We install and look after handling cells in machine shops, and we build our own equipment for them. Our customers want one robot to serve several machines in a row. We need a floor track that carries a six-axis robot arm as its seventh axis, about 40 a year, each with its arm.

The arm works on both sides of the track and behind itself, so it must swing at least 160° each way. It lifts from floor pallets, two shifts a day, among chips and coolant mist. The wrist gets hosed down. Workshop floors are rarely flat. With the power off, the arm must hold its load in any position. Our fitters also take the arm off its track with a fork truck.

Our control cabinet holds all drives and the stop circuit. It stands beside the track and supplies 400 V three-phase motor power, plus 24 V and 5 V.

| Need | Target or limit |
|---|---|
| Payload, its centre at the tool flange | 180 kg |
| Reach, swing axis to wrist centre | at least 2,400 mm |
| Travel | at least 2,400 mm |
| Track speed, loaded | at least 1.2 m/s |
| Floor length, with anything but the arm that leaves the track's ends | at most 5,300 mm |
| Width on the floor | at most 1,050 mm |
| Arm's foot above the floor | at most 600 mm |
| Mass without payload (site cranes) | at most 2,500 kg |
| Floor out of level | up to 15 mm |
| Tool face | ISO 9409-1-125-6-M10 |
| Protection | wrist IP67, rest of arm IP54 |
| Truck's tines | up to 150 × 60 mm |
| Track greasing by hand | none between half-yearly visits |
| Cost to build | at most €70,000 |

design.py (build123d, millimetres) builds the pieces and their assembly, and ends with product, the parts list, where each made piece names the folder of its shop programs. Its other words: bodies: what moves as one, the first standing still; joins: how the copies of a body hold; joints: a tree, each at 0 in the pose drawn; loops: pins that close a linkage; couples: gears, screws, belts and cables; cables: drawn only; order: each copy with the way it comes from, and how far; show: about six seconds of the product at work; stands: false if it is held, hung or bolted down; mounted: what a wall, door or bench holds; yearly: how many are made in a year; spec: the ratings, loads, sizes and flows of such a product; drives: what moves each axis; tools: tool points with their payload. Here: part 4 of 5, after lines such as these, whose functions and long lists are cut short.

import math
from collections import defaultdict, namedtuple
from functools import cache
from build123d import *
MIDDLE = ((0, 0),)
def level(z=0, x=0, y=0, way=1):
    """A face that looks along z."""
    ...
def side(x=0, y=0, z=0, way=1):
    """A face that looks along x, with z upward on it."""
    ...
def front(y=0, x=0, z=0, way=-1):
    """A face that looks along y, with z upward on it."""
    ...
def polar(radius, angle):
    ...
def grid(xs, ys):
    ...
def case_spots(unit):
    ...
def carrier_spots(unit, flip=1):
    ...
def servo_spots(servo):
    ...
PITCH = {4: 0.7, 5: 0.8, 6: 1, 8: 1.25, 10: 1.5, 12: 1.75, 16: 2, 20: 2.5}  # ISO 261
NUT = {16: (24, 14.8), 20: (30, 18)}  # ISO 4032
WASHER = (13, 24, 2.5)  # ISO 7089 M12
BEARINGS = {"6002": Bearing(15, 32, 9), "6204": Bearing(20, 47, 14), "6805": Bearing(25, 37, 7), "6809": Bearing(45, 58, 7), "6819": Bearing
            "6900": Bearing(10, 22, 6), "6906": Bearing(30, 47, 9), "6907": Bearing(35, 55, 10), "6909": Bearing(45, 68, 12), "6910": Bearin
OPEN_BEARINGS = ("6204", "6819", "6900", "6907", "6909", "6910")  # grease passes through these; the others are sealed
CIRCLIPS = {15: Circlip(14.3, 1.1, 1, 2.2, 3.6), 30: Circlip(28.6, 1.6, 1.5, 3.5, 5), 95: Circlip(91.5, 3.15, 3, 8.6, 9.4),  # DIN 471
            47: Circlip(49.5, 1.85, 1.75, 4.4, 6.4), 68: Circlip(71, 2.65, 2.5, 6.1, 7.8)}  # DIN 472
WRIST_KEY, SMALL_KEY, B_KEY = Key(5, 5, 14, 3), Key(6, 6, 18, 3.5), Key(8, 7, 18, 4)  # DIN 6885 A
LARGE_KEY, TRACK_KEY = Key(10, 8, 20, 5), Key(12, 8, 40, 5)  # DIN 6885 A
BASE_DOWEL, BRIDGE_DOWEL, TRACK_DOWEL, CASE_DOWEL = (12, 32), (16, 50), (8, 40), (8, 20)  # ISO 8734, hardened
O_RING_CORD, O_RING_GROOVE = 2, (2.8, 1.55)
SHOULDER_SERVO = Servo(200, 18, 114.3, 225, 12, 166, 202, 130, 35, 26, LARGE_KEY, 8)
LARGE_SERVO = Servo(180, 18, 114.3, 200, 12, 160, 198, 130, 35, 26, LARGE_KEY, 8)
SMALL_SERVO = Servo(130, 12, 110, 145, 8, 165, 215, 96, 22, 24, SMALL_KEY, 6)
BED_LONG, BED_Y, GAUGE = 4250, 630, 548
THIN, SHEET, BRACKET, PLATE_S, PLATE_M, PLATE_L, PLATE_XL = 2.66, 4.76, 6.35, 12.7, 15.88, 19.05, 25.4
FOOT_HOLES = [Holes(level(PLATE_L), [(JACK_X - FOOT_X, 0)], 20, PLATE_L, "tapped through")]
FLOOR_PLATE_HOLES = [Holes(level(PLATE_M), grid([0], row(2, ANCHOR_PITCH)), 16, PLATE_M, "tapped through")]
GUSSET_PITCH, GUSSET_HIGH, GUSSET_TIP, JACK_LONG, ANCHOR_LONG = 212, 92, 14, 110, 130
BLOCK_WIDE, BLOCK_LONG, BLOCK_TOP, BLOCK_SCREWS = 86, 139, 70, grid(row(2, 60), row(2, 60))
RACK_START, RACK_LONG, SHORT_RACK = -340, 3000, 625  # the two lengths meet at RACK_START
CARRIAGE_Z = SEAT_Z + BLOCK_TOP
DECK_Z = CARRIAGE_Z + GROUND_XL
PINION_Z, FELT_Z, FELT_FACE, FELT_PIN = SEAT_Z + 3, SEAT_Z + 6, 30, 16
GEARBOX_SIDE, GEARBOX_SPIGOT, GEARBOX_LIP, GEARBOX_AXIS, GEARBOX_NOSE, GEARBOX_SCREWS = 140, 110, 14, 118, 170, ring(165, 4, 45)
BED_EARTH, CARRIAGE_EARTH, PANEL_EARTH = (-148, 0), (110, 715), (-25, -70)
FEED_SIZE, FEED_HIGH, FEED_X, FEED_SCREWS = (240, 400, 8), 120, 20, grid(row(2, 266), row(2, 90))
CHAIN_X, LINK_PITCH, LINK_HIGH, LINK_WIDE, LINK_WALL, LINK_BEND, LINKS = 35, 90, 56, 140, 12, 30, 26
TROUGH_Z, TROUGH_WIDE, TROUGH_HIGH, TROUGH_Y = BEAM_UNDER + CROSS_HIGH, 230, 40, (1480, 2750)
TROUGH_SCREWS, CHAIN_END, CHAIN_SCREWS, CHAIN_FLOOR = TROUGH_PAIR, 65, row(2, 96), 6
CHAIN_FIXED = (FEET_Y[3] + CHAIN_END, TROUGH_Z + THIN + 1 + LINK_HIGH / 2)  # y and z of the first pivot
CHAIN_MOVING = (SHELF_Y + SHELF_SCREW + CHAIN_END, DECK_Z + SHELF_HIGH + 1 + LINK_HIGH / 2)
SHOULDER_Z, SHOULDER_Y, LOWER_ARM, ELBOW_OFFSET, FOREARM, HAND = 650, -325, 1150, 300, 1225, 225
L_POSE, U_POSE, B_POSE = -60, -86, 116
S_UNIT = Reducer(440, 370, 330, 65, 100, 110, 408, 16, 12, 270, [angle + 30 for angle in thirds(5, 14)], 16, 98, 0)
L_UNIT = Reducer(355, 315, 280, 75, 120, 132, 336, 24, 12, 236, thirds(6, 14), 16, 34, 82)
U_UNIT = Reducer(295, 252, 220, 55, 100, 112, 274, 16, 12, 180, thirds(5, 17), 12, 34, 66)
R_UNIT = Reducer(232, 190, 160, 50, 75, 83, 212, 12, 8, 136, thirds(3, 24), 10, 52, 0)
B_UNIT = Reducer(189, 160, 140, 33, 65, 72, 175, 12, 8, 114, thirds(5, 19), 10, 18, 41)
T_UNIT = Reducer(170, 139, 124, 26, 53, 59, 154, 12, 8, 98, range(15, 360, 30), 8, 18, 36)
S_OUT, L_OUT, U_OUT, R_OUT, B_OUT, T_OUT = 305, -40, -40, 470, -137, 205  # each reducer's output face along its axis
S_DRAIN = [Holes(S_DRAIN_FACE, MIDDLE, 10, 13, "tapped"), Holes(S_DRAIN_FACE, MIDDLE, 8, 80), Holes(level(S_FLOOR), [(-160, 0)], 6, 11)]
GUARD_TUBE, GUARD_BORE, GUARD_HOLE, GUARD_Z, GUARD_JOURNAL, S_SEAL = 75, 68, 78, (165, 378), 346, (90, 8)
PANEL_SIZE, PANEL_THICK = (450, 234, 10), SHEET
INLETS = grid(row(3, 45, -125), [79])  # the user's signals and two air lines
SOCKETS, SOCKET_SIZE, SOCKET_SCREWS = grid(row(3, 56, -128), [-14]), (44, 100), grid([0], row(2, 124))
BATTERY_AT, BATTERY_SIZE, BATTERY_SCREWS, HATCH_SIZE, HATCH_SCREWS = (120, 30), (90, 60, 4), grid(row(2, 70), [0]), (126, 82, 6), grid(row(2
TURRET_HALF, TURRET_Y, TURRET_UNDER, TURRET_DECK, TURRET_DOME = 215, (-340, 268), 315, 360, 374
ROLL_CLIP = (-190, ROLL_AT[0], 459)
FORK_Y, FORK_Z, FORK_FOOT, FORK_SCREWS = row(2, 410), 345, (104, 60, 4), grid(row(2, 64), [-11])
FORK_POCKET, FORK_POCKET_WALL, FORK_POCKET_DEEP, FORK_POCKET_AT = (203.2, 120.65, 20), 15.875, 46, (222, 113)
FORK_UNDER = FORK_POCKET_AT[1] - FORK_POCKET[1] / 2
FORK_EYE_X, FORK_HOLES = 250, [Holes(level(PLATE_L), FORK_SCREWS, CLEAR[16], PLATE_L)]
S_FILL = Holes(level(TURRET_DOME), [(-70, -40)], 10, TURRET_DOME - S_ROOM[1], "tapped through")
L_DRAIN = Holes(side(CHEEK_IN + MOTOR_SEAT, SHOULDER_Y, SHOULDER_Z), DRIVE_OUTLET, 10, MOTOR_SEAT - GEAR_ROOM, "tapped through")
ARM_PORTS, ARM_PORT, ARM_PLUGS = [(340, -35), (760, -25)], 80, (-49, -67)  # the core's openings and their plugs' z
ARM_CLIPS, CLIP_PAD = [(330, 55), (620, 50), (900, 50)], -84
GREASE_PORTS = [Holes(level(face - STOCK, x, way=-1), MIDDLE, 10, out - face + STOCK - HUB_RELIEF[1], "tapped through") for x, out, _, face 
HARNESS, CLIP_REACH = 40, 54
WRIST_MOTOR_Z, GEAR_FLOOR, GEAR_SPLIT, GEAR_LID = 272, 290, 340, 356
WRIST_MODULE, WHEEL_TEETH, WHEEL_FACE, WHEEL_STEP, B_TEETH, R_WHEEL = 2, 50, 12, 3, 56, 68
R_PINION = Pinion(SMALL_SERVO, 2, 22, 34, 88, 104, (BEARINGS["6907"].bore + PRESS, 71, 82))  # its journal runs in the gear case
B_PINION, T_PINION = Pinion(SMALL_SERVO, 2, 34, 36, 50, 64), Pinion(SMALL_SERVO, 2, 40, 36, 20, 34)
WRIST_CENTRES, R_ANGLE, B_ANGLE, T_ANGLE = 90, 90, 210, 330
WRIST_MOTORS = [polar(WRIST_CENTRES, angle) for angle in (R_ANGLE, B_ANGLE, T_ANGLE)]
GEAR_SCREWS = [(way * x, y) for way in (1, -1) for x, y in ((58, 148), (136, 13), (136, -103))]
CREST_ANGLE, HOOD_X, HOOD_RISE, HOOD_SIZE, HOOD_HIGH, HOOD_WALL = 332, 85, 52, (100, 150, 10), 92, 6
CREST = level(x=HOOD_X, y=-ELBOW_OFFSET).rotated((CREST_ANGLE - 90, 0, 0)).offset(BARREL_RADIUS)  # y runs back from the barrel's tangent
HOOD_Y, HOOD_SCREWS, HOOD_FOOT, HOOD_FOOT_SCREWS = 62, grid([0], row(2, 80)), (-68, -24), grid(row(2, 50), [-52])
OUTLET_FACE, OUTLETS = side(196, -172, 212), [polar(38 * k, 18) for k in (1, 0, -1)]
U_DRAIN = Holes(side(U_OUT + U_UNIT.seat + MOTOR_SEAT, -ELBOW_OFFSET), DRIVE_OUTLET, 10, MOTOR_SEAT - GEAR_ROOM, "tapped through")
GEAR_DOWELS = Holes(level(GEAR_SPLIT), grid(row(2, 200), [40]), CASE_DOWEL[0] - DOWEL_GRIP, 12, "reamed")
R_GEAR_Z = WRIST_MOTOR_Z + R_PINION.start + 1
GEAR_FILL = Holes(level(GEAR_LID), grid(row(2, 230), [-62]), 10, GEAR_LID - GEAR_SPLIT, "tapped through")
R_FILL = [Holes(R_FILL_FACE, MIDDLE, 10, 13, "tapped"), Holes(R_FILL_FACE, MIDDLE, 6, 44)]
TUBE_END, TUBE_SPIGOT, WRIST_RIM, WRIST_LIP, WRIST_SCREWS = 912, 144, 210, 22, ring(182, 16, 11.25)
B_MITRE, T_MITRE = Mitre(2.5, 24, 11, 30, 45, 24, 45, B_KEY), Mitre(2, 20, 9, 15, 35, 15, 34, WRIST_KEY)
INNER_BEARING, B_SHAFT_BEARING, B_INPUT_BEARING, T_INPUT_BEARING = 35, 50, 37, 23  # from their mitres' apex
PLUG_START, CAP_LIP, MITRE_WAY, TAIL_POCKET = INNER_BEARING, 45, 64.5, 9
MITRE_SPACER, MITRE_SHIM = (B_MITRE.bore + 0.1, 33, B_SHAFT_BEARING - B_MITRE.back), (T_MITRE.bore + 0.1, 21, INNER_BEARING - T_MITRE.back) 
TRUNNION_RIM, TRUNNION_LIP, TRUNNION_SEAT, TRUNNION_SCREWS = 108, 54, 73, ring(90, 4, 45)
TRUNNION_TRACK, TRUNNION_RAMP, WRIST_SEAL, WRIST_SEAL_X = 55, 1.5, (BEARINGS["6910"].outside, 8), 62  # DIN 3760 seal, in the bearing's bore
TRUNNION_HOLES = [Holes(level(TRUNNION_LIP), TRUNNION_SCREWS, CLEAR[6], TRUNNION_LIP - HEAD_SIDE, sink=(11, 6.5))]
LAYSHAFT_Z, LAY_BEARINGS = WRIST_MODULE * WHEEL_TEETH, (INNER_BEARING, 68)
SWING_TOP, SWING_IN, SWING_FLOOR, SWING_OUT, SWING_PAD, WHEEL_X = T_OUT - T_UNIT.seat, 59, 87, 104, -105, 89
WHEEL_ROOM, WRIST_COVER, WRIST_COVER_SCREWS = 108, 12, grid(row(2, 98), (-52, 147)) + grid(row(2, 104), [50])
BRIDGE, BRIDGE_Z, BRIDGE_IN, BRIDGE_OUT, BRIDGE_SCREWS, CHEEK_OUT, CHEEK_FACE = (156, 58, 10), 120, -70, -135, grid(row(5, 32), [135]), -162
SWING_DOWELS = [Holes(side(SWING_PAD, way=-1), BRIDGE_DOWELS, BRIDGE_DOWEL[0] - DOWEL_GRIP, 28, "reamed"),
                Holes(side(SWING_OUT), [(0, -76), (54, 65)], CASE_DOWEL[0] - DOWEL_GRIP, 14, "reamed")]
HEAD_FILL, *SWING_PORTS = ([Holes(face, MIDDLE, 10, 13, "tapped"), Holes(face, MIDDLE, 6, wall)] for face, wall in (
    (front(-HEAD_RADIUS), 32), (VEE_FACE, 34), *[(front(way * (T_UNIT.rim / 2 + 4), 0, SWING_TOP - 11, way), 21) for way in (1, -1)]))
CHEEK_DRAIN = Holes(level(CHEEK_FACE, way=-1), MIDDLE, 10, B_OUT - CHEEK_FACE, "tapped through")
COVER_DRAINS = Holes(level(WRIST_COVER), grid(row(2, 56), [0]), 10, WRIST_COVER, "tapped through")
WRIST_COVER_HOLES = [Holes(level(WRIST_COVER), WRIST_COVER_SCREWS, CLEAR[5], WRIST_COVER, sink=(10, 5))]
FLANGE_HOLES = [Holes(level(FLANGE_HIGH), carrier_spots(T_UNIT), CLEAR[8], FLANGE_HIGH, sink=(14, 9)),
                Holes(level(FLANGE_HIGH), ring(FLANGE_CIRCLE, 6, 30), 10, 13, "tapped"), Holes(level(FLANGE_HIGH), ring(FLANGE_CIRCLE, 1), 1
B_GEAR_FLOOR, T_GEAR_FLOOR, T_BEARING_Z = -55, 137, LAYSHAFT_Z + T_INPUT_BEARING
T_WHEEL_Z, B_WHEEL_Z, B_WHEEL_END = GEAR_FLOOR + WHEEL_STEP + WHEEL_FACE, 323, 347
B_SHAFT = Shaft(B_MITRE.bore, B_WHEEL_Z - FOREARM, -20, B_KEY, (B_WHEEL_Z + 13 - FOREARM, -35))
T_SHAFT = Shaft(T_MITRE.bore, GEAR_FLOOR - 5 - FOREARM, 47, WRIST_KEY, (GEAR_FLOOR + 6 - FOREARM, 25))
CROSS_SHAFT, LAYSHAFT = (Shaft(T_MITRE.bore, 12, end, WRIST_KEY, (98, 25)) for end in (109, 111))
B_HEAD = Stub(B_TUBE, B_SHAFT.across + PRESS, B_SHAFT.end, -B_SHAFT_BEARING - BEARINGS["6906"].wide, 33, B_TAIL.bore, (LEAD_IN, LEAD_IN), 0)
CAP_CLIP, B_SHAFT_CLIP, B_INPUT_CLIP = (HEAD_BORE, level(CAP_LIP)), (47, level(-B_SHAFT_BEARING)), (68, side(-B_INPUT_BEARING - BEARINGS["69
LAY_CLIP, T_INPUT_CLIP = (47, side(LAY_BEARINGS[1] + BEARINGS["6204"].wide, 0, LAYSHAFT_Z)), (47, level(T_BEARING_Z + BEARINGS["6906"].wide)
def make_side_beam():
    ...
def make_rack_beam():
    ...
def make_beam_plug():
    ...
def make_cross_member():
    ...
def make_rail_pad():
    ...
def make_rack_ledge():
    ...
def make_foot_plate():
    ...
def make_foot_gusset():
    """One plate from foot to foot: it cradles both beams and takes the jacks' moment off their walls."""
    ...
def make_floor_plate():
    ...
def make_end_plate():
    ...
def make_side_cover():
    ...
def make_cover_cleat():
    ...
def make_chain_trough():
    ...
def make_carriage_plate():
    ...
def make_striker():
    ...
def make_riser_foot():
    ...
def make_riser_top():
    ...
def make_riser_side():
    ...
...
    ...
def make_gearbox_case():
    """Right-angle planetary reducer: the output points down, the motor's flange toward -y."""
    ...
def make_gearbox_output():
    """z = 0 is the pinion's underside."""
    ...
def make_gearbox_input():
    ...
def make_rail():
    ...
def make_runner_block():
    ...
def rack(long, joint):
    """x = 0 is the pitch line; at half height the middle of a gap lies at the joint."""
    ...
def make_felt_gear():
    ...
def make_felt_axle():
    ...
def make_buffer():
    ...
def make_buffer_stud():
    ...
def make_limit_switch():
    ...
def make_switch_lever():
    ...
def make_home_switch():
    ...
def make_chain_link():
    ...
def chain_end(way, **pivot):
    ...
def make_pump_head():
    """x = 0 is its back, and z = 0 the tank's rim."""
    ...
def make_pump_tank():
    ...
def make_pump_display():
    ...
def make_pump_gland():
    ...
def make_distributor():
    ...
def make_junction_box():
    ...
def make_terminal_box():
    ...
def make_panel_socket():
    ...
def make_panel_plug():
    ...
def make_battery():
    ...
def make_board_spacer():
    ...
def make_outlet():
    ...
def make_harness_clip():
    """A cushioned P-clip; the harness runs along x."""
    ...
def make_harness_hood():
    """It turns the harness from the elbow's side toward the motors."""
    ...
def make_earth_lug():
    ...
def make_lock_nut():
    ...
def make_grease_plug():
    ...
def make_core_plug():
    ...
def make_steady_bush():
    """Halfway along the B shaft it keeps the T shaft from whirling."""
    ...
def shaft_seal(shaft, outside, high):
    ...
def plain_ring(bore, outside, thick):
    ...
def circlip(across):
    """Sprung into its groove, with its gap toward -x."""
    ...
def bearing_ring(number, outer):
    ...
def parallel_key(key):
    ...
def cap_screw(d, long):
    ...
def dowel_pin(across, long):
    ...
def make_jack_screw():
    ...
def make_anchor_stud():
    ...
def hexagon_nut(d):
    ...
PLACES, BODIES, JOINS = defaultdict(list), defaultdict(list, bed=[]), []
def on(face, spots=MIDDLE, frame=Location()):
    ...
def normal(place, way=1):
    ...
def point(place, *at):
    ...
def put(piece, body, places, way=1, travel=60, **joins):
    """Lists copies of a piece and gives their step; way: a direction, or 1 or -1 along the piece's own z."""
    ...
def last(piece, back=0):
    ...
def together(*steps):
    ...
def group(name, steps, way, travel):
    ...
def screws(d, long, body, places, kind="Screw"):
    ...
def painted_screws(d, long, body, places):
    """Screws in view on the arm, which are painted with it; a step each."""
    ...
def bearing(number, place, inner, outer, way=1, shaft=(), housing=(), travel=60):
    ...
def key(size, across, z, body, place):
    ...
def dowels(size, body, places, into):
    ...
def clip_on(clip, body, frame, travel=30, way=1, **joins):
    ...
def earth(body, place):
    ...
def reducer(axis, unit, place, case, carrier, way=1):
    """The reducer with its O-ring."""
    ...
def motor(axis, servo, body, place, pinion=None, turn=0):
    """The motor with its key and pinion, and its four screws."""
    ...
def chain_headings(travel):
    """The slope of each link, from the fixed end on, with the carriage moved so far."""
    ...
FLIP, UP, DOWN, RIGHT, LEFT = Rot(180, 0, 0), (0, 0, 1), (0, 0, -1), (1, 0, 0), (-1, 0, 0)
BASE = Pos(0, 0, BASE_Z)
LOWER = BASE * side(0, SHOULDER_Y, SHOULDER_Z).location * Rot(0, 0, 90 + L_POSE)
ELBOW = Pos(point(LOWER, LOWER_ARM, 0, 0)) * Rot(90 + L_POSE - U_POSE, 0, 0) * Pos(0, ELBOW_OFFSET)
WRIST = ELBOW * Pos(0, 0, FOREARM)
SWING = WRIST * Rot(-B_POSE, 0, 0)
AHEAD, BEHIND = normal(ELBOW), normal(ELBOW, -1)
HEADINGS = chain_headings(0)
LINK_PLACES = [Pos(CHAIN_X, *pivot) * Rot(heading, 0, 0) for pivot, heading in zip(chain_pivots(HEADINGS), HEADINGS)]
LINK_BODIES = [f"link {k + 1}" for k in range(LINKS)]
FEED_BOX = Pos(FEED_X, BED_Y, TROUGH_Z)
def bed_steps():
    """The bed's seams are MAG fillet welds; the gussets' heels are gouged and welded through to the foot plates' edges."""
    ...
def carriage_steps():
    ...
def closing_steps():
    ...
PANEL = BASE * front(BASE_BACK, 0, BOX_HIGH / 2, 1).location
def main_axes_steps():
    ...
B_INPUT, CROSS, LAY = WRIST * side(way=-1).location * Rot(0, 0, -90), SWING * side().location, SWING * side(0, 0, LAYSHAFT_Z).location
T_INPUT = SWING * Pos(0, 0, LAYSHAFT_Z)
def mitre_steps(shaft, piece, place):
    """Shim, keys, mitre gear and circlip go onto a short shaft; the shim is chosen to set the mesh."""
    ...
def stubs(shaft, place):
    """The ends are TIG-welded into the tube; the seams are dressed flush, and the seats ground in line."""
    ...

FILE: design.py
def wrist_steps():
    b_shaft, cross = WRIST * Rot(0, 0, 180 + 180 / B_MITRE.teeth), CROSS * Rot(0, 0, 90 + 180 / WHEEL_TEETH)
    t_shaft, lay, t_input = WRIST * Rot(0, 0, T_SHAFT_TURN), LAY * Rot(0, 0, 90), T_INPUT * Rot(0, 0, 180 / T_MITRE.teeth)
    b_face, t_face, fixed = side(B_OUT).location, SWING * Pos(0, 0, T_OUT) * FLIP, WRIST * side().location
    steps = [put("Wrist base", "forearm", WRIST)]
    steps += group("B shaft", [put("B shaft", "B shaft", b_shaft), put("Steady bush", "B shaft", WRIST * Pos(0, 0, B_SHAFT.start / 2), travel=440, glue="B shaft-1"),
                               *stubs("B shaft", b_shaft), bearing("6906", WRIST * Pos(0, 0, B_HEAD.shoulder), "B shaft", "forearm", 1, "B shaft head-1", "Wrist base-1"),
                               put("Mitre spacer", "B shaft", WRIST * Pos(0, 0, -B_SHAFT_BEARING)),
                               *[key(B_KEY, B_SHAFT.across, z, "B shaft", b_shaft) for z in B_SHAFT.keys]], AHEAD, 1000)
    steps += [clip_on(B_SHAFT_CLIP, "forearm", b_shaft, 120), put("B mitre gear", "B shaft", b_shaft * FLIP, AHEAD, 120, press="B shaft head-1"),
              clip_on(B_TOE_CLIP, "B shaft", b_shaft * Rot(0, 0, 90), 100)]
    steps += group("B input", [put("B input gear", "B input", B_INPUT),
                               bearing("6909", B_INPUT * Pos(0, 0, B_INPUT_BEARING), "B input", "forearm", 1, "B input gear-1", "Wrist base-1", 100)], LEFT, 70)
    steps.append(clip_on(B_INPUT_CLIP, "forearm", WRIST, 100))
    steps += group("T shaft", [put("T shaft", "T shaft", t_shaft), *stubs("T shaft", t_shaft),
                               key(WRIST_KEY, T_SHAFT.across, T_SHAFT.keys[1], "T shaft", t_shaft), put("T mitre gear", "T shaft", t_shaft, press="T shaft head-1"),
                               put("Mitre shim", "T shaft", t_shaft * Pos(0, 0, T_MITRE.back)),
                               bearing("6002", WRIST * Pos(0, 0, INNER_BEARING), "T shaft", "forearm", 1, "T shaft head-1", "Bearing cap-1"), clip_on(T_END_CLIP, "T shaft", t_shaft),
                               put("Bearing cap", "forearm", WRIST, glue="Wrist base-1")], AHEAD, 1020)
    steps += [clip_on(CAP_CLIP, "forearm", WRIST), key(WRIST_KEY, T_SHAFT.across, T_SHAFT.keys[0], "T shaft", t_shaft)]
    steps += group("cross shaft", [put("Cross shaft", "cross shaft", cross), clip_on(T_END_CLIP, "cross shaft", cross, 40, -1),
                                   bearing("6002", fixed * Pos(0, 0, INNER_BEARING), "cross shaft", "forearm", -1, "Cross shaft-1", "Trunnion-1"),
                                   *mitre_steps(CROSS_SHAFT, "Cross shaft", cross), put("Trunnion", "forearm", fixed, travel=90)], RIGHT, 60)
    steps.append(screws(6, 16, "forearm", on(level(TRUNNION_LIP - TRUNNION_HOLES[0].sink[1]), TRUNNION_SCREWS, fixed)))
    steps += group("B reducer", [together(put("B reducer case", "forearm", WRIST * b_face), put("B reducer carrier", "hand", SWING * b_face)),
                                 put("B O-ring", "forearm", WRIST * b_face * Pos(0, 0, (B_UNIT.seat + B_UNIT.end) / 2))], LEFT, 85)
    steps.append(screws(8, 50, "forearm", on(level(B_UNIT.neck, way=-1), case_spots(B_UNIT), WRIST * b_face)))
    steps += [bearing("6900", B_INPUT * Pos(0, 0, -B_OUT - TAIL_POCKET), "B input", "hand", 1, "B input gear-1", "B reducer carrier-1"),
              put("Wrist housing", "hand", SWING, RIGHT, 240), put("Wrist seal", "hand", CROSS * Pos(0, 0, WRIST_SEAL_X), press="Wrist housing-1"),
              bearing("6910", fixed * Pos(0, 0, TRUNNION_SEAT), "forearm", "hand", 1, "Trunnion-1", "Wrist housing-1"),
              *[dowels(size, "hand", on(holes.face.offset(-holes.depth), holes.spots, SWING), "Wrist housing-1") for size, holes in zip((BRIDGE_DOWEL, CASE_DOWEL), SWING_DOWELS)],
              put("Wrist cheek", "hand", CROSS, LEFT), put("Clamp ring", "hand", CROSS * Pos(0, 0, CHEEK_FACE - SHEET), LEFT),
              *painted_screws(10, 35, "hand", [at * FLIP for at in on(level(CHEEK_FACE - SHEET), carrier_spots(B_UNIT), CROSS)]),
              put("Washer M12", "hand", on(side(BRIDGE_OUT, way=-1), BRIDGE_SCREWS, SWING)),
              *painted_screws(12, 55, "hand", on(side(BRIDGE_OUT - WASHER[2], way=-1), BRIDGE_SCREWS, SWING))]
    steps += group("layshaft", [put("Layshaft", "layshaft", lay),
                                *[bearing("6204", lay * Pos(0, 0, z), "layshaft", "hand", way, "Layshaft-1", "Wrist housing-1") for z, way in zip(LAY_BEARINGS, (-1, 1))],
                                *mitre_steps(LAYSHAFT, "Layshaft", lay)], RIGHT, 110)
    steps += [clip_on(LAY_CLIP, "hand", SWING, 40), put("Wrist wheel", "layshaft", lay * Pos(0, 0, WHEEL_X), press="Layshaft-1")]
    steps += group("wrist cover", [put("Wrist wheel", "cross wheel", cross * Pos(0, 0, WHEEL_X)),
                                   bearing("6805", cross * Pos(0, 0, SWING_OUT), "cross wheel", "hand", 1, last("Wrist wheel"), "Wrist cover-1"),
                                   put("Wrist cover", "hand", CROSS * Pos(0, 0, SWING_OUT))], RIGHT, 40)
    steps += painted_screws(5, 16, "hand", on(level(SWING_OUT + WRIST_COVER - WRIST_COVER_HOLES[0].sink[1]), WRIST_COVER_SCREWS, CROSS))
    steps += group("T input", [put("T input gear", "T input", t_input),
                               bearing("6906", SWING * Pos(0, 0, T_BEARING_Z), "T input", "hand", 1, "T input gear-1", "Wrist housing-1", 90)], normal(SWING), 70)
    steps += [clip_on(T_INPUT_CLIP, "hand", SWING, 80), *group("T reducer", reducer("T", T_UNIT, t_face, "hand", "flange"), normal(SWING), 70),
              bearing("6900", SWING * Pos(0, 0, T_OUT - TAIL_POCKET), "T input", "flange", 1, "T input gear-1", "T reducer carrier-1")]
    return steps + [*painted_screws(8, 45, "hand", on(level(T_OUT - T_UNIT.neck), case_spots(T_UNIT), SWING)), put("Tool flange", "flange", SWING * Pos(0, 0, T_OUT)),
                    screws(8, 25, "flange", on(level(HAND - FLANGE_HOLES[0].sink[1]), carrier_spots(T_UNIT), SWING))]


T_SHAFT_TURN = 180 / T_MITRE.teeth + B_POSE - 180 / WHEEL_TEETH
B_SHAFT_TURN = 180 + 180 / B_MITRE.teeth
PLUGS = {"R": 90, "B": 180, "T": 180}
WRIST_MOTOR = {axis: ELBOW * Pos(*at, WRIST_MOTOR_Z) * Rot(0, 0, PLUGS[axis]) * FLIP for axis, at in zip("RBT", WRIST_MOTORS)}


def upper_arm_steps():
    r_face = ELBOW * Pos(0, 0, R_OUT) * FLIP
    steps = group("T wheel", [put("Wrist wheel", "T wheel", ELBOW * Pos(0, 0, T_WHEEL_Z) * Rot(0, 0, T_SHAFT_TURN) * FLIP),
                              bearing("6805", ELBOW * Pos(0, 0, GEAR_FLOOR) * FLIP, "T wheel", "elbow", 1, last("Wrist wheel"), "Elbow housing-1")], AHEAD, 70)
    steps.append(dowels(CASE_DOWEL, "elbow", on(GEAR_DOWELS.face.offset(-GEAR_DOWELS.depth), GEAR_DOWELS.spots, ELBOW), "Elbow housing-1"))
    steps += group("gear case", [put("B wheel", "B wheel", ELBOW * Pos(0, 0, B_WHEEL_Z) * Rot(0, 0, B_SHAFT_TURN)),
                                 bearing("6809", ELBOW * Pos(0, 0, GEAR_SPLIT), "B wheel", "elbow", 1, "B wheel-1", "Gear case-1"), put("Gear case", "elbow", ELBOW)], AHEAD, 40)
    steps += painted_screws(12, 35, "elbow", on(level(GEAR_LID), GEAR_SCREWS, ELBOW))
    r_unit = reducer("R", R_UNIT, r_face, "elbow", "forearm")
    steps += group("R centre gear", [put("R centre gear", "R centre gear", ELBOW * Pos(0, 0, R_GEAR_Z)),
                                     bearing("6809", ELBOW * Pos(0, 0, GEAR_LID) * FLIP, "R centre gear", "elbow", 1, "R centre gear-1", "Gear case-1")], AHEAD, 60)
    steps += group("forearm", [*r_unit, put("Forearm", "forearm", ELBOW), screws(10, 90, "forearm", on(level(R_UNIT.end - 11), carrier_spots(R_UNIT), r_face))], AHEAD, 70)
    # The wrist goes in before its motors: through their open bores the B and T wheels are seen, and turned until the keys enter.
    steps += [*painted_screws(8, 40, "elbow", on(level(R_OUT - R_UNIT.neck), case_spots(R_UNIT), ELBOW)), *group("wrist", wrist_steps(), AHEAD, 660),
              *painted_screws(10, 40, "forearm", on(level(TUBE_END + WRIST_LIP), WRIST_SCREWS, ELBOW))]
    for axis, pinion, angle, teeth, wheel in (("R", R_PINION, R_ANGLE, R_WHEEL, 0), ("B", B_PINION, B_ANGLE, B_TEETH, B_SHAFT_TURN),
                                              ("T", T_PINION, T_ANGLE, WHEEL_TEETH, T_SHAFT_TURN)):
        mesh = angle + 180 + (180 + (angle - wheel) * teeth) / pinion.teeth
        steps += motor(axis, SMALL_SERVO, "elbow", WRIST_MOTOR[axis], f"{axis} pinion", PLUGS[axis] - mesh)
    return steps


HOOD, TURRET_CLIP = ELBOW * CREST.location * Pos(0, HOOD_Y, HOOD_RISE), BASE * Pos(*ROLL_CLIP) * Rot(0, 0, 90)
EARTHS = [("bed", Pos(0, BED_Y, TROUGH_Z) * Pos(*BED_EARTH)), ("carriage", Pos(*CARRIAGE_EARTH, DECK_Z)), ("carriage", PANEL * Pos(*PANEL_EARTH, PANEL_THICK) * Rot(0, 0, -90))]


def fitting_steps():
    outlets, clips = on(OUTLET_FACE, OUTLETS, ELBOW), [at * FLIP for at in on(level(CLIP_PAD), ARM_CLIPS, LOWER)]
    steps = [put("Signal outlet", "elbow", outlets[:1]), put("Air outlet", "elbow", outlets[1:]), put("Harness clip", "lower arm", clips),
             screws(8, 16, "lower arm", [clip * Pos(0, 0, 3) for clip in clips]), *painted_screws(10, 16, "lower arm", [LOWER * port.face.location for port in GREASE_PORTS])]
    steps += [put("Harness clip", "turret", TURRET_CLIP), screws(8, 16, "turret", TURRET_CLIP * Pos(0, 0, 3))]
    steps += [put("Core plug", "lower arm", LOWER * Pos(*port, z), -1, press="Lower arm-1") for port, z in zip(ARM_PORTS, ARM_PLUGS)]
    for body, frame, port in (("turret", BASE, S_FILL), ("carriage", BASE, S_DRAIN[0]), ("turret", BASE, L_DRAIN), ("elbow", ELBOW, U_DRAIN), ("elbow", ELBOW, GEAR_FILL),
                              ("elbow", ELBOW, R_FILL[0]), ("forearm", WRIST, HEAD_FILL[0]), ("hand", CROSS, CHEEK_DRAIN), *[("hand", SWING, port) for port, _ in SWING_PORTS],
                              ("hand", CROSS * Pos(0, 0, SWING_OUT), COVER_DRAINS)):
        steps += [put("Grease plug", body, at, travel=14) for at in on(port.face.offset(-0.5), port.spots, frame)]
    steps += earth(*EARTHS[1]) + earth(*EARTHS[2])
    steps += group("harness hood", [put("Harness bracket", "elbow", ELBOW * CREST.location), put("Harness hood", "elbow", HOOD),
                                    screws(6, 12, "elbow", on(level(-SHEET, way=-1), HOOD_SCREWS, HOOD))], normal(HOOD), 40)
    steps.append(screws(8, 16, "elbow", on(CREST.offset(SHEET), HOOD_FOOT_SCREWS, ELBOW)))
    for k, (way, y) in enumerate(grid((1, -1), FORK_Y)):
        at = BASE * Pos(way * TURRET_HALF, y, FORK_Z) * Rot(0, 0, 90 - 90 * way)
        frame = [put("Fork web", "turret", at * front(PLATE_L / 2).location), put("Fork foot", "turret", at * side().location, -1, weld=last("Fork web")),
                 put("Fork pocket", "turret", on(front(FORK_POCKET_DEEP / 2), [FORK_POCKET_AT], at), UP, weld=last("Fork web")),
                 put("Fork eye", "turret", on(front(PLATE_L / 2), [(FORK_EYE_X, FORK_UNDER + FORK_POCKET[1])], at), UP, weld=last("Fork pocket"))]
        steps += [*group(f"fork frame {k + 1}", frame, (way, 0, 0), 40), screws(16, 45, "turret", on(side(PLATE_L), FORK_SCREWS, at))]
    return steps


ORDER = bed_steps() + carriage_steps() + main_axes_steps() + upper_arm_steps() + fitting_steps() + closing_steps()


def copies(piece, shape):
    return [place * shape for place in PLACES[piece]]


if __name__ == "__main__":
    assembly = Compound(children=[
        *copies("Side beam", make_side_beam()),  # Side beam
        *copies("Cross member", make_cross_member()),  # Cross member
        *copies("Rack beam", make_rack_beam()),  # Rack beam
        *copies("Beam plug", make_beam_plug()),  # Beam plug
        *copies("Rail pad", make_rail_pad()),  # Rail pad
        *copies("Foot gusset", make_foot_gusset()),  # Foot gusset
        *copies("Foot plate", make_foot_plate()),  # Foot plate
        *copies("Rack ledge", make_rack_ledge()),  # Rack ledge
        *copies("Nut M20", hexagon_nut(20)),  # Nut M20
        *copies("Jack screw", make_jack_screw()),  # Jack screw
        *copies("Floor plate", make_floor_plate()),  # Floor plate
        *copies("Anchor stud", make_anchor_stud()),  # Anchor stud
        *copies("Nut M16", hexagon_nut(16)),  # Nut M16
        *copies("Rail", make_rail()),  # Rail
        *copies("Screw M12x35", cap_screw(12, 35)),  # Screw M12x35
        *copies("Short rack", rack(SHORT_RACK, SHORT_RACK)),  # Short rack
        *copies("Rack", rack(RACK_LONG, 0)),  # Rack
        *copies("Screw M8x40", cap_screw(8, 40)),  # Screw M8x40
        *copies("Limit switch", make_limit_switch()),  # Limit switch
        *copies("Switch lever", make_switch_lever()),  # Switch lever
        *copies("Home switch", make_home_switch()),  # Home switch
        *copies("Screw M5x45", cap_screw(5, 45)),  # Screw M5x45
        *copies("Terminal box", make_terminal_box()),  # Terminal box
        *copies("Junction box", make_junction_box()),  # Junction box
        *copies("Screw M6x12", cap_screw(6, 12)),  # Screw M6x12
        *copies("Chain trough", make_chain_trough()),  # Chain trough
        *copies("Screw M6x10", cap_screw(6, 10)),  # Screw M6x10
        *copies("Carriage plate", make_carriage_plate()),  # Carriage plate
        *copies("Riser stop", make_riser_stop()),  # Riser stop
        *copies("Striker", make_striker()),  # Striker
        *copies("Switch cam", make_switch_cam()),  # Switch cam
        *copies("Screw M8x20", cap_screw(8, 20)),  # Screw M8x20
        *copies("Felt gear axle", make_felt_axle()),  # Felt gear axle
        *copies("Felt gear", make_felt_gear()),  # Felt gear
        *copies("Pinion guard", make_pinion_guard()),  # Pinion guard
        *copies("Rack shroud", make_rack_shroud()),  # Rack shroud
        *copies("Track reducer case", make_gearbox_case()),  # Track reducer case
        *copies("Track reducer output", make_gearbox_output()),  # Track reducer output
        *copies("Track reducer input", make_gearbox_input()),  # Track reducer input
        *copies("Drive plate", make_drive_plate()),  # Drive plate
        *copies("Screw M10x30", cap_screw(10, 30)),  # Screw M10x30
        *copies("Key 12x40", parallel_key(TRACK_KEY)),  # Key 12x40
        *copies("Track pinion", make_track_pinion()),  # Track pinion
        *copies("Pinion washer", make_pinion_washer()),  # Pinion washer
        *copies("Screw M12x30", cap_screw(12, 30)),  # Screw M12x30
        *copies("Large servo", servo_case(LARGE_SERVO)),  # Large servo
        *copies("Large servo rotor", servo_rotor(LARGE_SERVO)),  # Large servo rotor
        *copies("Key 10x20", parallel_key(LARGE_KEY)),  # Key 10x20
        *copies("Runner block", make_runner_block()),  # Runner block
        *copies("Screw M12x40", cap_screw(12, 40)),  # Screw M12x40
        *copies("Riser foot", make_riser_foot()),  # Riser foot
        *copies("Riser side", make_riser_side()),  # Riser side
        *copies("Riser end", make_riser_end()),  # Riser end
        *copies("Riser rib", make_riser_rib()),  # Riser rib
        *copies("Riser top", make_riser_top()),  # Riser top
        *copies("Screw M16x40", cap_screw(16, 40)),  # Screw M16x40
        *copies("Dowel 12x32", dowel_pin(*BASE_DOWEL)),  # Dowel 12x32
        *copies("Dowel 16x50", dowel_pin(*BRIDGE_DOWEL)),  # Dowel 16x50
        *copies("Dowel 8x40", dowel_pin(*TRACK_DOWEL)),  # Dowel 8x40
        *copies("Dowel 8x20", dowel_pin(*CASE_DOWEL)),  # Dowel 8x20
        *copies("Chain bracket", make_chain_bracket()),  # Chain bracket
        *copies("Pump bracket", make_pump_bracket()),  # Pump bracket
        *copies("Lubricator head", make_pump_head()),  # Lubricator head
        *copies("Lubricator tank", make_pump_tank()),  # Lubricator tank
        *copies("Lubricator display", make_pump_display()),  # Lubricator display
        *copies("Lubricator gland", make_pump_gland()),  # Lubricator gland
        *copies("Distributor", make_distributor()),  # Distributor
        *copies("Screw M6x30", cap_screw(6, 30)),  # Screw M6x30
        *copies("Screw M6x16", cap_screw(6, 16)),  # Screw M6x16
        *copies("Connector panel", make_connector_panel()),  # Connector panel
        *copies("Panel socket", make_panel_socket()),  # Panel socket
        *copies("Screw M5x10", cap_screw(5, 10)),  # Screw M5x10
        *copies("Battery hatch", make_battery_hatch()),  # Battery hatch
        *copies("Encoder battery", make_battery()),  # Encoder battery
        *copies("Screw M5x12", cap_screw(5, 12)),  # Screw M5x12
        *copies("Board spacer", make_board_spacer()),  # Board spacer
        *copies("Backup board", make_backup_board()),  # Backup board
        *copies("Screw M4x12", cap_screw(4, 12)),  # Screw M4x12
        *copies("Signal outlet", make_outlet()),  # Signal outlet
        *copies("Air outlet", make_outlet()),  # Air outlet
        *copies("Lock nut", make_lock_nut()),  # Lock nut
        *copies("Base", make_base()),  # Base
        *copies("Stop dog", make_stop_dog()),  # Stop dog
        *copies("Screw M20x55", cap_screw(20, 55)),  # Screw M20x55
        *copies("Panel plug", make_panel_plug()),  # Panel plug
        *copies("Shaft seal", shaft_seal(GUARD_TUBE, *S_SEAL)),  # Shaft seal
        *copies("S reducer case", reducer_case(S_UNIT)),  # S reducer case
        *copies("S reducer carrier", reducer_carrier(S_UNIT)),  # S reducer carrier
        *copies("S O-ring", o_ring(S_UNIT)),  # S O-ring
        *copies("Painted screw M12x55", cap_screw(12, 55)),  # Painted screw M12x55
        *copies("S centre gear", make_s_centre_gear()),  # S centre gear
        *copies("Bearing 6819 inner", bearing_ring("6819", False)),  # Bearing 6819 inner
        *copies("Bearing 6819 outer", bearing_ring("6819", True)),  # Bearing 6819 outer

        *copies("Circlip 95", circlip(95)),  # Circlip 95
        *copies("Turret", make_turret()),  # Turret
        *copies("Guard tube", make_guard_tube()),  # Guard tube
        *copies("Screw M5x16", cap_screw(5, 16)),  # Screw M5x16
        *copies("Painted screw M16x80", cap_screw(16, 80)),  # Painted screw M16x80
        *copies("S pinion", make_s_pinion()),  # S pinion
        *copies("L reducer case", reducer_case(L_UNIT)),  # L reducer case
        *copies("L reducer carrier", reducer_carrier(L_UNIT)),  # L reducer carrier
        *copies("L O-ring", o_ring(L_UNIT)),  # L O-ring
        *copies("Screw M12x65", cap_screw(12, 65)),  # Screw M12x65
        *copies("Lower arm", make_lower_arm()),  # Lower arm
        *copies("Painted screw M16x50", cap_screw(16, 50)),  # Painted screw M16x50
        *copies("Painted screw M12x45", cap_screw(12, 45)),  # Painted screw M12x45
        *copies("U reducer case", reducer_case(U_UNIT)),  # U reducer case
        *copies("U reducer carrier", reducer_carrier(U_UNIT)),  # U reducer carrier
        *copies("U O-ring", o_ring(U_UNIT)),  # U O-ring
        *copies("Elbow housing", make_elbow_housing()),  # Elbow housing
        *copies("Shoulder servo", servo_case(SHOULDER_SERVO)),  # Shoulder servo
        *copies("Shoulder servo rotor", servo_rotor(SHOULDER_SERVO)),  # Shoulder servo rotor
        *copies("L input gear", make_input_gear()),  # L input gear
        *copies("U input gear", make_input_gear()),  # U input gear
        *copies("Wrist wheel", make_wrist_wheel()),  # Wrist wheel
        *copies("Bearing 6805 inner", bearing_ring("6805", False)),  # Bearing 6805 inner
        *copies("Bearing 6805 outer", bearing_ring("6805", True)),  # Bearing 6805 outer
        *copies("B wheel", make_b_wheel()),  # B wheel
        *copies("Bearing 6809 inner", bearing_ring("6809", False)),  # Bearing 6809 inner
        *copies("Bearing 6809 outer", bearing_ring("6809", True)),  # Bearing 6809 outer
        *copies("Gear case", make_gear_case()),  # Gear case
        *copies("Painted screw M12x35", cap_screw(12, 35)),  # Painted screw M12x35
        *copies("R reducer case", reducer_case(R_UNIT)),  # R reducer case
        *copies("R reducer carrier", reducer_carrier(R_UNIT)),  # R reducer carrier
        *copies("R O-ring", o_ring(R_UNIT)),  # R O-ring
        *copies("R centre gear", make_r_centre_gear()),  # R centre gear
        *copies("Forearm", make_forearm()),  # Forearm
        *copies("Screw M10x90", cap_screw(10, 90)),  # Screw M10x90
        *copies("Painted screw M8x40", cap_screw(8, 40)),  # Painted screw M8x40
        *copies("Wrist base", make_wrist_base()),  # Wrist base
        *copies("B shaft", make_b_shaft()),  # B shaft
        *copies("B shaft tail", make_b_shaft_tail()),  # B shaft tail
        *copies("B shaft head", make_b_shaft_head()),  # B shaft head
        *copies("Steady bush", make_steady_bush()),  # Steady bush
        *copies("Bearing 6906 inner", bearing_ring("6906", False)),  # Bearing 6906 inner
        *copies("Bearing 6906 outer", bearing_ring("6906", True)),  # Bearing 6906 outer
        *copies("Mitre spacer", plain_ring(*MITRE_SPACER)),  # Mitre spacer
        *copies("Mitre shim", plain_ring(*MITRE_SHIM)),  # Mitre shim
        *copies("Circlip 15", circlip(15)),  # Circlip 15
        *copies("Circlip 30", circlip(30)),  # Circlip 30
        *copies("Circlip 47", circlip(47)),  # Circlip 47
        *copies("Circlip 68", circlip(68)),  # Circlip 68
        *copies("Key 8x18", parallel_key(B_KEY)),  # Key 8x18
        *copies("Key 5x14", parallel_key(WRIST_KEY)),  # Key 5x14
        *copies("B mitre gear", mitre_gear(B_MITRE)),  # B mitre gear
        *copies("B input gear", make_b_input_gear()),  # B input gear
        *copies("Bearing 6909 inner", bearing_ring("6909", False)),  # Bearing 6909 inner
        *copies("Bearing 6909 outer", bearing_ring("6909", True)),  # Bearing 6909 outer
        *copies("T shaft", make_t_shaft()),  # T shaft
        *copies("T shaft tail", make_t_shaft_tail()),  # T shaft tail
        *copies("T shaft head", make_t_shaft_head()),  # T shaft head
        *copies("T mitre gear", mitre_gear(T_MITRE)),  # T mitre gear
        *copies("Bearing 6002 inner", bearing_ring("6002", False)),  # Bearing 6002 inner
        *copies("Bearing 6002 outer", bearing_ring("6002", True)),  # Bearing 6002 outer
        *copies("Bearing cap", make_bearing_cap()),  # Bearing cap
        *copies("Cross shaft", make_cross_shaft()),  # Cross shaft
        *copies("Trunnion", make_trunnion()),  # Trunnion
        *copies("B reducer case", reducer_case(B_UNIT)),  # B reducer case
        *copies("B reducer carrier", reducer_carrier(B_UNIT)),  # B reducer carrier
        *copies("B O-ring", o_ring(B_UNIT)),  # B O-ring
        *copies("Screw M8x50", cap_screw(8, 50)),  # Screw M8x50
        *copies("Wrist housing", make_wrist_housing()),  # Wrist housing
        *copies("Wrist seal", shaft_seal(TRUNNION_TRACK, *WRIST_SEAL)),  # Wrist seal
        *copies("Bearing 6910 inner", bearing_ring("6910", False)),  # Bearing 6910 inner
        *copies("Bearing 6910 outer", bearing_ring("6910", True)),  # Bearing 6910 outer
        *copies("Wrist cheek", make_wrist_cheek()),  # Wrist cheek
        *copies("Clamp ring", make_clamp_ring()),  # Clamp ring
        *copies("Painted screw M10x35", cap_screw(10, 35)),  # Painted screw M10x35
        *copies("Washer M12", plain_ring(*WASHER)),  # Washer M12
        *copies("Layshaft", make_layshaft()),  # Layshaft
        *copies("Bearing 6204 inner", bearing_ring("6204", False)),  # Bearing 6204 inner
        *copies("Bearing 6204 outer", bearing_ring("6204", True)),  # Bearing 6204 outer
        *copies("Wrist cover", make_wrist_cover()),  # Wrist cover
        *copies("Painted screw M5x16", cap_screw(5, 16)),  # Painted screw M5x16
        *copies("T input gear", make_t_input_gear()),  # T input gear
        *copies("Bearing 6900 inner", bearing_ring("6900", False)),  # Bearing 6900 inner
        *copies("Bearing 6900 outer", bearing_ring("6900", True)),  # Bearing 6900 outer
        *copies("T reducer case", reducer_case(T_UNIT)),  # T reducer case
        *copies("T reducer carrier", reducer_carrier(T_UNIT)),  # T reducer carrier
        *copies("T O-ring", o_ring(T_UNIT)),  # T O-ring
        *copies("Painted screw M8x45", cap_screw(8, 45)),  # Painted screw M8x45
        *copies("Tool flange", make_tool_flange()),  # Tool flange
        *copies("Screw M8x25", cap_screw(8, 25)),  # Screw M8x25
        *copies("Painted screw M10x40", cap_screw(10, 40)),  # Painted screw M10x40
        *copies("Small servo", servo_case(SMALL_SERVO)),  # Small servo
        *copies("Small servo rotor", servo_rotor(SMALL_SERVO)),  # Small servo rotor
        *copies("Key 6x18", parallel_key(SMALL_KEY)),  # Key 6x18
        *copies("R pinion", make_r_pinion()),  # R pinion
        *copies("Bearing 6907 inner", bearing_ring("6907", False)),  # Bearing 6907 inner
        *copies("Bearing 6907 outer", bearing_ring("6907", True)),  # Bearing 6907 outer
        *copies("Screw M6x20", cap_screw(6, 20)),  # Screw M6x20
        *copies("B pinion", make_b_pinion()),  # B pinion
        *copies("T pinion", make_t_pinion()),  # T pinion
        *copies("Harness clip", make_harness_clip()),  # Harness clip
        *copies("Screw M8x16", cap_screw(8, 16)),  # Screw M8x16
        *copies("Painted screw M10x16", cap_screw(10, 16)),  # Painted screw M10x16
        *copies("Core plug", make_core_plug()),  # Core plug
        *copies("Grease plug", make_grease_plug()),  # Grease plug
        *copies("Earth lug", make_earth_lug()),  # Earth lug
        *copies("Screw M5x6", cap_screw(5, 6)),  # Screw M5x6
        *copies("Harness bracket", make_harness_bracket()),  # Harness bracket
        *copies("Harness hood", make_harness_hood()),  # Harness hood
        *copies("Fork web", make_fork_web()),  # Fork web
        *copies("Fork foot", make_fork_foot()),  # Fork foot
        *copies("Fork pocket", make_fork_pocket()),  # Fork pocket
        *copies("Fork eye", make_fork_eye()),  # Fork eye
        *copies("Screw M16x45", cap_screw(16, 45)),  # Screw M16x45
        *copies("End plate", make_end_plate()),  # End plate
        *copies("Screw M20x50", cap_screw(20, 50)),  # Screw M20x50
        *copies("Buffer stud", make_buffer_stud()),  # Buffer stud
        *copies("Buffer", make_buffer()),  # Buffer
        *copies("Cover cleat", make_cover_cleat()),  # Cover cleat
        *copies("Screw M6x25", cap_screw(6, 25)),  # Screw M6x25
        *copies("Chain fixed end", chain_end(-1, eye=0)),  # Chain fixed end
        *copies("Chain moving end", chain_end(-1, pin=0)),  # Chain moving end
        *copies("Chain link", make_chain_link()),  # Chain link
        *copies("Side cover", make_side_cover()),  # Side cover
    ])


# ================================================================ product
WHITE, BLUE, OCHRE, BLACK = "#e9e5de paint", "#2f4f9f paint", "#94773c paint", "#17171a paint"
YELLOW_ZINC = "#b8a060 zinc"
MILD, STRONG, IRON, GEAR_STEEL = "mild steel S235", "structural steel S355", "ductile iron", "case-hardening steel 16MnCr5"
MADE = [(STRONG, WHITE, ("Side beam", "Rack beam", "Cross member", "End plate")),
        (MILD, WHITE, ("Beam plug", "Rail pad", "Rack ledge", "Foot plate", "Foot gusset", "Cover cleat", "Carriage plate", "Riser foot", "Riser top",
                       "Riser side", "Riser end", "Riser rib", "Riser stop", "Striker", "Drive plate", "Chain bracket", "Pump bracket")),
        ("steel DC01", WHITE, ("Side cover", "Chain trough", "Pinion guard", "Rack shroud")), (MILD, "zinc steel", ("Floor plate", "Switch cam", "Pinion washer")),
        (MILD, YELLOW_ZINC, ("Connector panel", "Battery hatch")), (STRONG, "zinc steel", ("Stop dog",)), (STRONG, BLUE, ("Clamp ring",)),
        (STRONG, OCHRE, ("Fork foot", "Fork web", "Fork pocket", "Fork eye")),
        (IRON, BLUE, ("Base", "Turret", "Lower arm", "Elbow housing")),
        ("aluminium A356", BLUE, ("Gear case", "Forearm", "Wrist base", "Wrist housing", "Wrist cheek")),  # the foundry heat-treats them to T6
        (GEAR_STEEL, "ground steel", ("Track pinion", "S pinion", "R pinion", "B pinion", "T pinion", "Wrist wheel", "B wheel")),
        (STRONG, "ground steel", ("B shaft", "B shaft tail", "B shaft head", "T shaft", "T shaft tail", "T shaft head")),
        ("steel C45", "ground steel", ("Cross shaft", "Layshaft")), ("steel C45", "blackened steel", ("Guard tube",)), ("steel C45", BLUE, ("Trunnion", "Bearing cap")),
        (MILD, BLUE, ("Harness bracket",)), ("steel C45", YELLOW_ZINC, ("Tool flange",)), ("aluminium 6061-T6", BLUE, ("Wrist cover",)), ("FR4", "green plastic", ("Backup board",))]


def tapped(d, face, spots, depth, male=False):
    return [{"male": male, "d": d, "pitch": PITCH[d], "from": point(at), "to": point(at, 0, 0, -depth)} for at in on(face, spots)]


def bought(name, grams, finish="ground steel", material="steel", threads=()):
    return {"bought": name, "grams": grams, "finish": finish, "material": material, "threads": list(threads)}


def reducer_pieces(axis, unit, name, kilos, finish, gear_name, gear_grams, case_share=0.4):
    threads = () if unit is R_UNIT else tapped(unit.out_screw, level(), carrier_spots(unit), -2 * unit.out_screw)
    seal = f"O-ring {unit.body - 2 * O_RING_GROOVE[1]:.0f} x {O_RING_CORD}"
    return {f"{axis} reducer case": bought(name, round(1000 * kilos * case_share), finish),
            f"{axis} reducer carrier": bought(name, round(1000 * kilos * (1 - case_share)), threads=threads),
            f"{axis} {gear_name}": bought(name, gear_grams), f"{axis} O-ring": bought(seal, 3, "black rubber", "rubber NBR")}


def servo_pieces(size, servo, name, kilos):
    return {f"{size} servo": bought(name, 750 * kilos, BLACK),
            f"{size} servo rotor": bought(name, 250 * kilos, threads=tapped(servo.end_screw, level(-servo.reach, way=-1), MIDDLE, 20))}


RAIL_NAME, CHAIN_NAME = "profile rail and carriage 45, standard, 4200 long, 77.6 kN", "cable chain 46 x 116, pitch 90, R175"
GEARBOX_NAME, PUMP_NAME = "right-angle planetary reducer 140, 10:1, 450 Nm", "lubrication pump 2 l, 24 V 30 W, with timer"
SWITCH_NAME, BUFFER_NAME, FELT_NAME = "roller lever limit switch 24 V 3 A, IP67", "cellular polyurethane buffer 90 x 90 M20, 1.0 kJ", "felt lubricating gear m4 z16 on its axle"
PIECES = {
    **{name: {"folder": name.lower().replace(" ", "_"), "material": material, "finish": finish} for material, finish, names in MADE for name in names},
    **{name: {"bought": f"ISO4762 {name.split()[-1]}", "finish": BLUE if "Painted" in name else "blackened steel"} for name in PLACES if "crew M" in name},
    **{name: {"bought": f"ball bearing {number}{'' if number in OPEN_BEARINGS else '-2RS'}, {size.bore} x {size.outside} x {size.wide}",
              "material": "bearing steel", "finish": "ground steel"}
       for number, size in BEARINGS.items() for name in (f"Bearing {number} inner", f"Bearing {number} outer")},
    **{f"Key {size.wide}x{size.long}": {"bought": f"parallel key DIN6885 A {size.wide} x {size.high} x {size.long}, steel C45", "material": "steel C45", "finish": "ground steel"}
       for size in (WRIST_KEY, SMALL_KEY, B_KEY, LARGE_KEY, TRACK_KEY)},
    **{f"Dowel {d}x{long}": {"bought": f"hardened dowel pin {d} m6 x {long}, steel, ISO 8734", "material": "hardened steel, 60 HRC", "finish": "ground steel"}
       for d, long in (BASE_DOWEL, BRIDGE_DOWEL, TRACK_DOWEL, CASE_DOWEL)},
    **{f"Circlip {d}": {"bought": f"{'bore circlip DIN 472' if clip.groove > d else 'shaft circlip DIN 471'} {d} x {clip.thick}, groove {clip.groove} x {clip.slot}",
                        "material": "spring steel", "finish": "blackened steel", "flexible": clip.thick < 3} for d, clip in CIRCLIPS.items()},
    # Reducers and motors are built to the robot maker's order: ratios, hole patterns and the short shafts are this design's own
    **reducer_pieces("S", S_UNIT, "hollow cycloidal reducer 440, 81:1, 3136 Nm", 72, BLUE, "centre gear", 6000),
    **reducer_pieces("L", L_UNIT, "cycloidal reducer 355, 241:1, 9700 Nm at a mean 5 rpm (7000 at 15 rpm), 17500 peak", 83, "blackened steel", "input gear", 350, 0.27),
    **reducer_pieces("U", U_UNIT, "cycloidal reducer 295, 185:1, 4200 Nm at a mean 10 rpm (3724 at 15 rpm), 9300 peak", 44, "blackened steel", "input gear", 350),
    **reducer_pieces("R", R_UNIT, "hollow cycloidal reducer 232, 36.75:1, 980 Nm, on taper roller bearings for 4000 Nm of tilt", 19, BLUE, "centre gear", 1900),
    **reducer_pieces("B", B_UNIT, "cycloidal reducer 189, 81:1, 1000 Nm", 13, BLUE, "input gear", 480),
    **reducer_pieces("T", T_UNIT, "cycloidal reducer 170, 81:1, 600 Nm", 8, BLUE, "input gear", 170),
    **servo_pieces("Shoulder", SHOULDER_SERVO, "AC servo motor 400 V 7.5 kW, 48 Nm (119 peak), to 5000 rpm, short shaft, with 24 V brake of 80 Nm and absolute encoder", 36),
    **servo_pieces("Large", LARGE_SERVO, "AC servo motor 400 V 4.4 kW, 28 Nm (71 peak), to 5000 rpm, short shaft, with 24 V brake of 43 Nm and absolute encoder", 26),
    **servo_pieces("Small", SMALL_SERVO, "AC servo motor 400 V 1.8 kW, 11.5 Nm (28 peak), to 5000 rpm, short shaft, with 24 V brake of 19 Nm and absolute encoder", 12),
    "Track reducer case": bought(GEARBOX_NAME, 20000, "#b9b6ab paint", threads=tapped(12, front(-GEARBOX_NOSE, 0, GEARBOX_AXIS), servo_spots(LARGE_SERVO), 22)),
    "Track reducer output": bought(GEARBOX_NAME, 4300, threads=tapped(12, level(1, way=-1), MIDDLE, 29)),
    "Track reducer input": bought(GEARBOX_NAME, 2300),
    "B mitre gear": bought("hardened mitre gear m2.5 z24, bore 30 with keyway 8", 190),
    "T mitre gear": bought("hardened mitre gear m2 z20, bore 15 with keyway 5", 95),
    "Mitre spacer": bought("spacer sleeve 30 x 33 x 5, steel, ground faces", 6),
    "Mitre shim": bought("shim ring 15 x 21 x 1, steel, DIN 988", 1.3),
    "Rail": bought(RAIL_NAME, 43600, material="bearing steel"),
    "Runner block": bought(RAIL_NAME, 2700, material="bearing steel", threads=tapped(12, level(BLOCK_TOP), BLOCK_SCREWS, 17)),
    "Rack": bought("helical rack module 4, 39 x 39 x 3000, hardened and ground", 32100, "blackened steel"),
    "Short rack": bought("helical rack module 4, 39 x 39, cut to 625, hardened and ground", 6700, "blackened steel"),
    "Felt gear": bought(FELT_NAME, 40, "dark grey felt", "felt"),
    "Felt gear axle": bought(FELT_NAME, 200, threads=tapped(12, level(CARRIAGE_Z - FELT_Z), MIDDLE, -20, True)),
    "Buffer": bought(BUFFER_NAME, 300, "#c9b98a plastic", "TPU"),
    "Buffer stud": bought(BUFFER_NAME, 140, "zinc steel", threads=tapped(20, level(), MIDDLE, 22, True)),
    "Limit switch": bought(SWITCH_NAME, 240, "#a8a296 paint", "zinc"),
    "Switch lever": bought(SWITCH_NAME, 35, "blackened steel"),
    "Home switch": bought("inductive proximity switch 24 V, 5 mm, IP67", 90, "black plastic", "PBT-GF30"),
    **{f"Chain {part}": bought(CHAIN_NAME, 170, "black plastic", "PA6-GF30") for part in ("link", "fixed end", "moving end")},
    "Lubricator head": bought(PUMP_NAME, 2300, "#e2ac14 plastic", "ABS"),
    "Lubricator tank": bought(PUMP_NAME, 2100, "#2b1d1c plastic", "PC"),
    "Lubricator display": bought(PUMP_NAME, 30, "dark grey plastic", "PC"),
    "Lubricator gland": bought(PUMP_NAME, 8, "black plastic", "PA6"),
    "Distributor": bought("lubricant distributor, 7 metering valves", 560, "brass", "brass"),
    "Terminal box": bought("terminal box 240 x 400 x 120, IP66, 100 terminals 690 V 76 A on three rails, power and signals parted, with cable glands", 5200, WHITE),
    "Junction box": bought("junction box 80 x 154 x 54, IP66, with terminals and cable glands", 450, WHITE, "aluminium"),
    "Panel socket": bought("heavy-duty panel socket, 690 V 70 A, keyed", 320, "grey paint", "aluminium"),
    "Panel plug": bought("heavy-duty hooded plug, 690 V 70 A, keyed", 420, BLACK, "aluminium"),
    "Encoder battery": bought("encoder back-up battery pack 3.6 V", 160, "black plastic", "ABS", tapped(5, level(), BATTERY_SCREWS, 12)),
    "Board spacer": bought("spacer 8 x 4.3 x 6", 0.3, "white plastic", "PA6"),
    "Signal outlet": bought("M20 signal outlet with dust cap", 70, "#c22f55 plastic", "brass", tapped(20, level(), MIDDLE, 12, True)),
    "Air outlet": bought("M20 air outlet with dust cap", 70, "black plastic", "brass", tapped(20, level(), MIDDLE, 12, True)),
    "Harness clip": bought("cushioned P-clip 40", 60, "blackened steel"),
    "Harness hood": bought("conduit elbow hood 100 x 150 x 92 with brass inserts", 380, "black plastic", "PA6-GF30", tapped(6, level(way=-1), HOOD_SCREWS, HOOD_WALL)),
    "Earth lug": bought("earth ring terminal M5, 6 mm2", 2, "zinc steel", "copper"),
    "Lock nut": bought("gland lock nut M20", 12, "brass", "brass", tapped(20, level(6), MIDDLE, 6)),
    "Grease plug": {"bought": "ISO4026 M10x10", "finish": BLUE},
    "Core plug": bought("rubber blanking plug for a hole of 80", 25, BLUE, "rubber NBR"),
    "Steady bush": bought("oil-filled sintered bush 15.9 x 25.4 x 19", 40, "brass", "sintered bronze"),
    "Shaft seal": bought("radial shaft seal 75 x 90 x 8", 25, "black rubber", "rubber NBR"),
    "Wrist seal": bought("radial shaft seal 55 x 72 x 8 with dust lip, DIN 3760 AS", 22, "black rubber", "rubber NBR"),
    "Washer M12": {"bought": "ISO7089 M12", "finish": BLUE},
    "Jack screw": {"bought": f"ISO4017 M20x{JACK_LONG}", "finish": "blackened steel"},
    "Anchor stud": {"bought": f"ROD M16x{ANCHOR_LONG}", "finish": "blackened steel"},
    **{f"Nut M{d}": {"bought": f"ISO4032 M{d}", "finish": "blackened steel"} for d in NUT},
}
for name, holes in (("Foot plate", FOOT_HOLES[0]), ("Floor plate", FLOOR_PLATE_HOLES[0])):
    PIECES[name]["threads"] = tapped(holes.d, holes.face, holes.spots, holes.depth)


def hinge(name, parent, place, way=1, moves=None, **more):
    return {"name": name, "type": "hinge", "on": parent, "moves": moves or name, "at": point(place), "axis": normal(place, way), **more}


def couple(follows, drive, ratio, follower, driver, **more):
    return {"follows": follows, "drive": drive, "ratio": ratio, "between": [follower, driver], **more}


def drive(joint, motor_copy, rated, peak, speed, **more):
    return {"joint": joint, "by": [motor_copy, motor_copy.replace("-", " rotor-")], "rated": rated, "peak": peak, "speed": speed, "brake": True, **more}


def key_loop(wheel, shaft, place):
    """A wheel that runs in a bearing of its own and takes the shaft round by a sliding key."""
    return {"between": [wheel, shaft], "type": "slot", "at": point(place), "axis": normal(place * Rot(0, 90, 0)), "along": normal(place)}


def chain_bends(headings):
    return [after - before for before, after in zip([0, *headings], headings)]


def scene(travel, seconds, **axes):
    bends = zip(LINK_BODIES, chain_bends(chain_headings(travel)), chain_bends(HEADINGS))
    return {"move": {"track": travel, **axes, **{link: round(bend - drawn, 4) for link, bend, drawn in bends}}, "seconds": seconds, "steady": True}


def glide(start, end, seconds, count):
    shares = [(1 - math.cos(math.pi * k / count)) / 2 for k in range(1, count + 1)]
    poses = [[round(a + (b - a) * share, 2) for a, b in zip(start, end)] for share in shares]
    return [scene(pose[0], seconds / count, **dict(zip("SLURBT", pose[1:]))) for pose in poses]


FOLDED, READY, PICK, CARRY, DROP = (0,) * 7, (0, 0, 50, 70, 0, 116, 0), (-810, 35, 90, 70, 0, 160, 90), (-90, 70, 55, 85, 60, 150, 0), (630, 110, 95, 80, 90, 70, -270)
SHOW = glide(FOLDED, READY, 1.5, 4) + glide(READY, PICK, 1.5, 16) + glide(PICK, CARRY, 1.5, 14) + glide(CARRY, DROP, 1.8, 14)


def via(body, frame, at, way=None):
    """A point of a cable, and its direction there, from a link's frame."""
    return [body, point(frame, *at), [round(v, 4) for v in (Vector(point(frame, *way)) - frame.position).normalized()]]


def cable(d, *points, finish="black rubber"):
    return {"d": d, "finish": finish, "through": list(points)}


def chain_run(x):
    """From the bed's terminal box through the chain, with a strain relief at each end, to the carriage."""
    return [via("bed", FEED_BOX, (CHAIN_X - FEED_X + 1.6 * x, FEED_SIZE[1] / 2, 32), (0, 1, 0)), *[via("bed", Pos(CHAIN_X, *CHAIN_FIXED), (x, y - CHAIN_END, 0), (0, 1, 0)) for y in (-30, 0)],
            *[via(body, place, (x, LINK_PITCH / 2, 0), (0, 1, 0)) for body, place in zip(LINK_BODIES, LINK_PLACES)],
            *[via("carriage", Pos(CHAIN_X, *CHAIN_MOVING), (x, y - CHAIN_END, 0), (0, -1, 0)) for y in (0, -30)]]


def plug(body, place, servo, power, way=(0, -1, 0)):
    """A cable's end on a motor's power or encoder plug: on its top, or on its side if way says so."""
    top, z, radius = (servo.flange / 2 + 21, servo.body - 35, 17) if power else (servo.cap / 2 + 16, servo.length - 20, 11)
    return via(body, place, (0, top, z) if way[1] else (-way[0] * radius, top - 6, z - way[2] * radius), way)


def base_run(socket, u, v):
    """From a panel socket up through the guard tube; u and v: the cable's place in the bundle."""
    x, z = SOCKETS[socket]
    return [via("carriage", PANEL, (x, z + v, PANEL_THICK - 18), DOWN), via("carriage", BASE, (60 + u, 340, 100 + v), (-0.5, -1, 0)),
            via("carriage", BASE, (u, 110, 75 + v), (0, -1, 0)), via("carriage", BASE, (u, v, GUARD_Z[0]), UP), via("turret", BASE, (u, v, GUARD_Z[1] + 10), UP)]


def s_run(v):
    return [via("turret", BASE, (52, 90, 515 + v), (0, 1, 0)), via("turret", BASE, (30, 225, 470 + v), (-0.6, 1, -0.1))]


def shoulder_loop(u, v):
    return [via("turret", BASE, (-135 + v, -200, 485 + u), (0, -1, 0)), *[via("turret", TURRET_CLIP, (x, -CLIP_REACH - v, HARNESS / 2 + 3 + u), LEFT) for x in (14, -14)],
            via("turret", BASE, (-108 + v, -478 + u, 655), UP), via("lower arm", LOWER, (0, 160 - u, -108 + v), (1, 0, 0))]


def arm_run(u, v):
    return [via("lower arm", LOWER, (x, y + CLIP_REACH - u, CLIP_PAD - HARNESS / 2 - 3 + v), RIGHT) for x, y in ARM_CLIPS]


def elbow_loop(u, v):
    return [via("lower arm", LOWER, (1130, 20 - u, -125 + v), (1, -0.1, 0)), via("elbow", ELBOW, (-120 + v, -225, -185 + u), (0.15, 1, -0.7)),
            via("elbow", HOOD, (-55, 35 - v, 46 - u), RIGHT), via("elbow", HOOD, (5 - v, -35, 46 - u), (0, -1, 0)), via("elbow", HOOD, (-5 - v, -140, 56 - u), (-0.2, -1, 0.1))]


def climb(u, v):
    return [via("turret", BASE, (-80, v - 40, 480 + u), (-1, -0.8, 0.1)), *shoulder_loop(u, v), *arm_run(u, v), *elbow_loop(u, v)]


def service_lines():
    """The user's signal cable and two air hoses, from the panel's inlets to the elbow's outlets."""
    return [cable(d, via("carriage", PANEL, (*inlet, PANEL_THICK - 12), DOWN), *base_run(0, *spot)[1:], *climb(*spot),
                  via("elbow", ELBOW, (-9 * k, -125, 45), (-0.2, -0.5, 1)), via("elbow", ELBOW, (25, -150, 235 - 25 * k), RIGHT),
                  *[via("elbow", ELBOW * OUTLET_FACE.location, (*outlet, z), UP) for z in (-65, -12)], finish=finish)
            for k, (d, finish, inlet, outlet, spot) in enumerate(zip((7, 8, 8), ("black rubber", "blue plastic", "blue plastic"), INLETS, OUTLETS,
                                                                     (polar(14, 282), polar(13.5, 195), polar(14, 316))))]
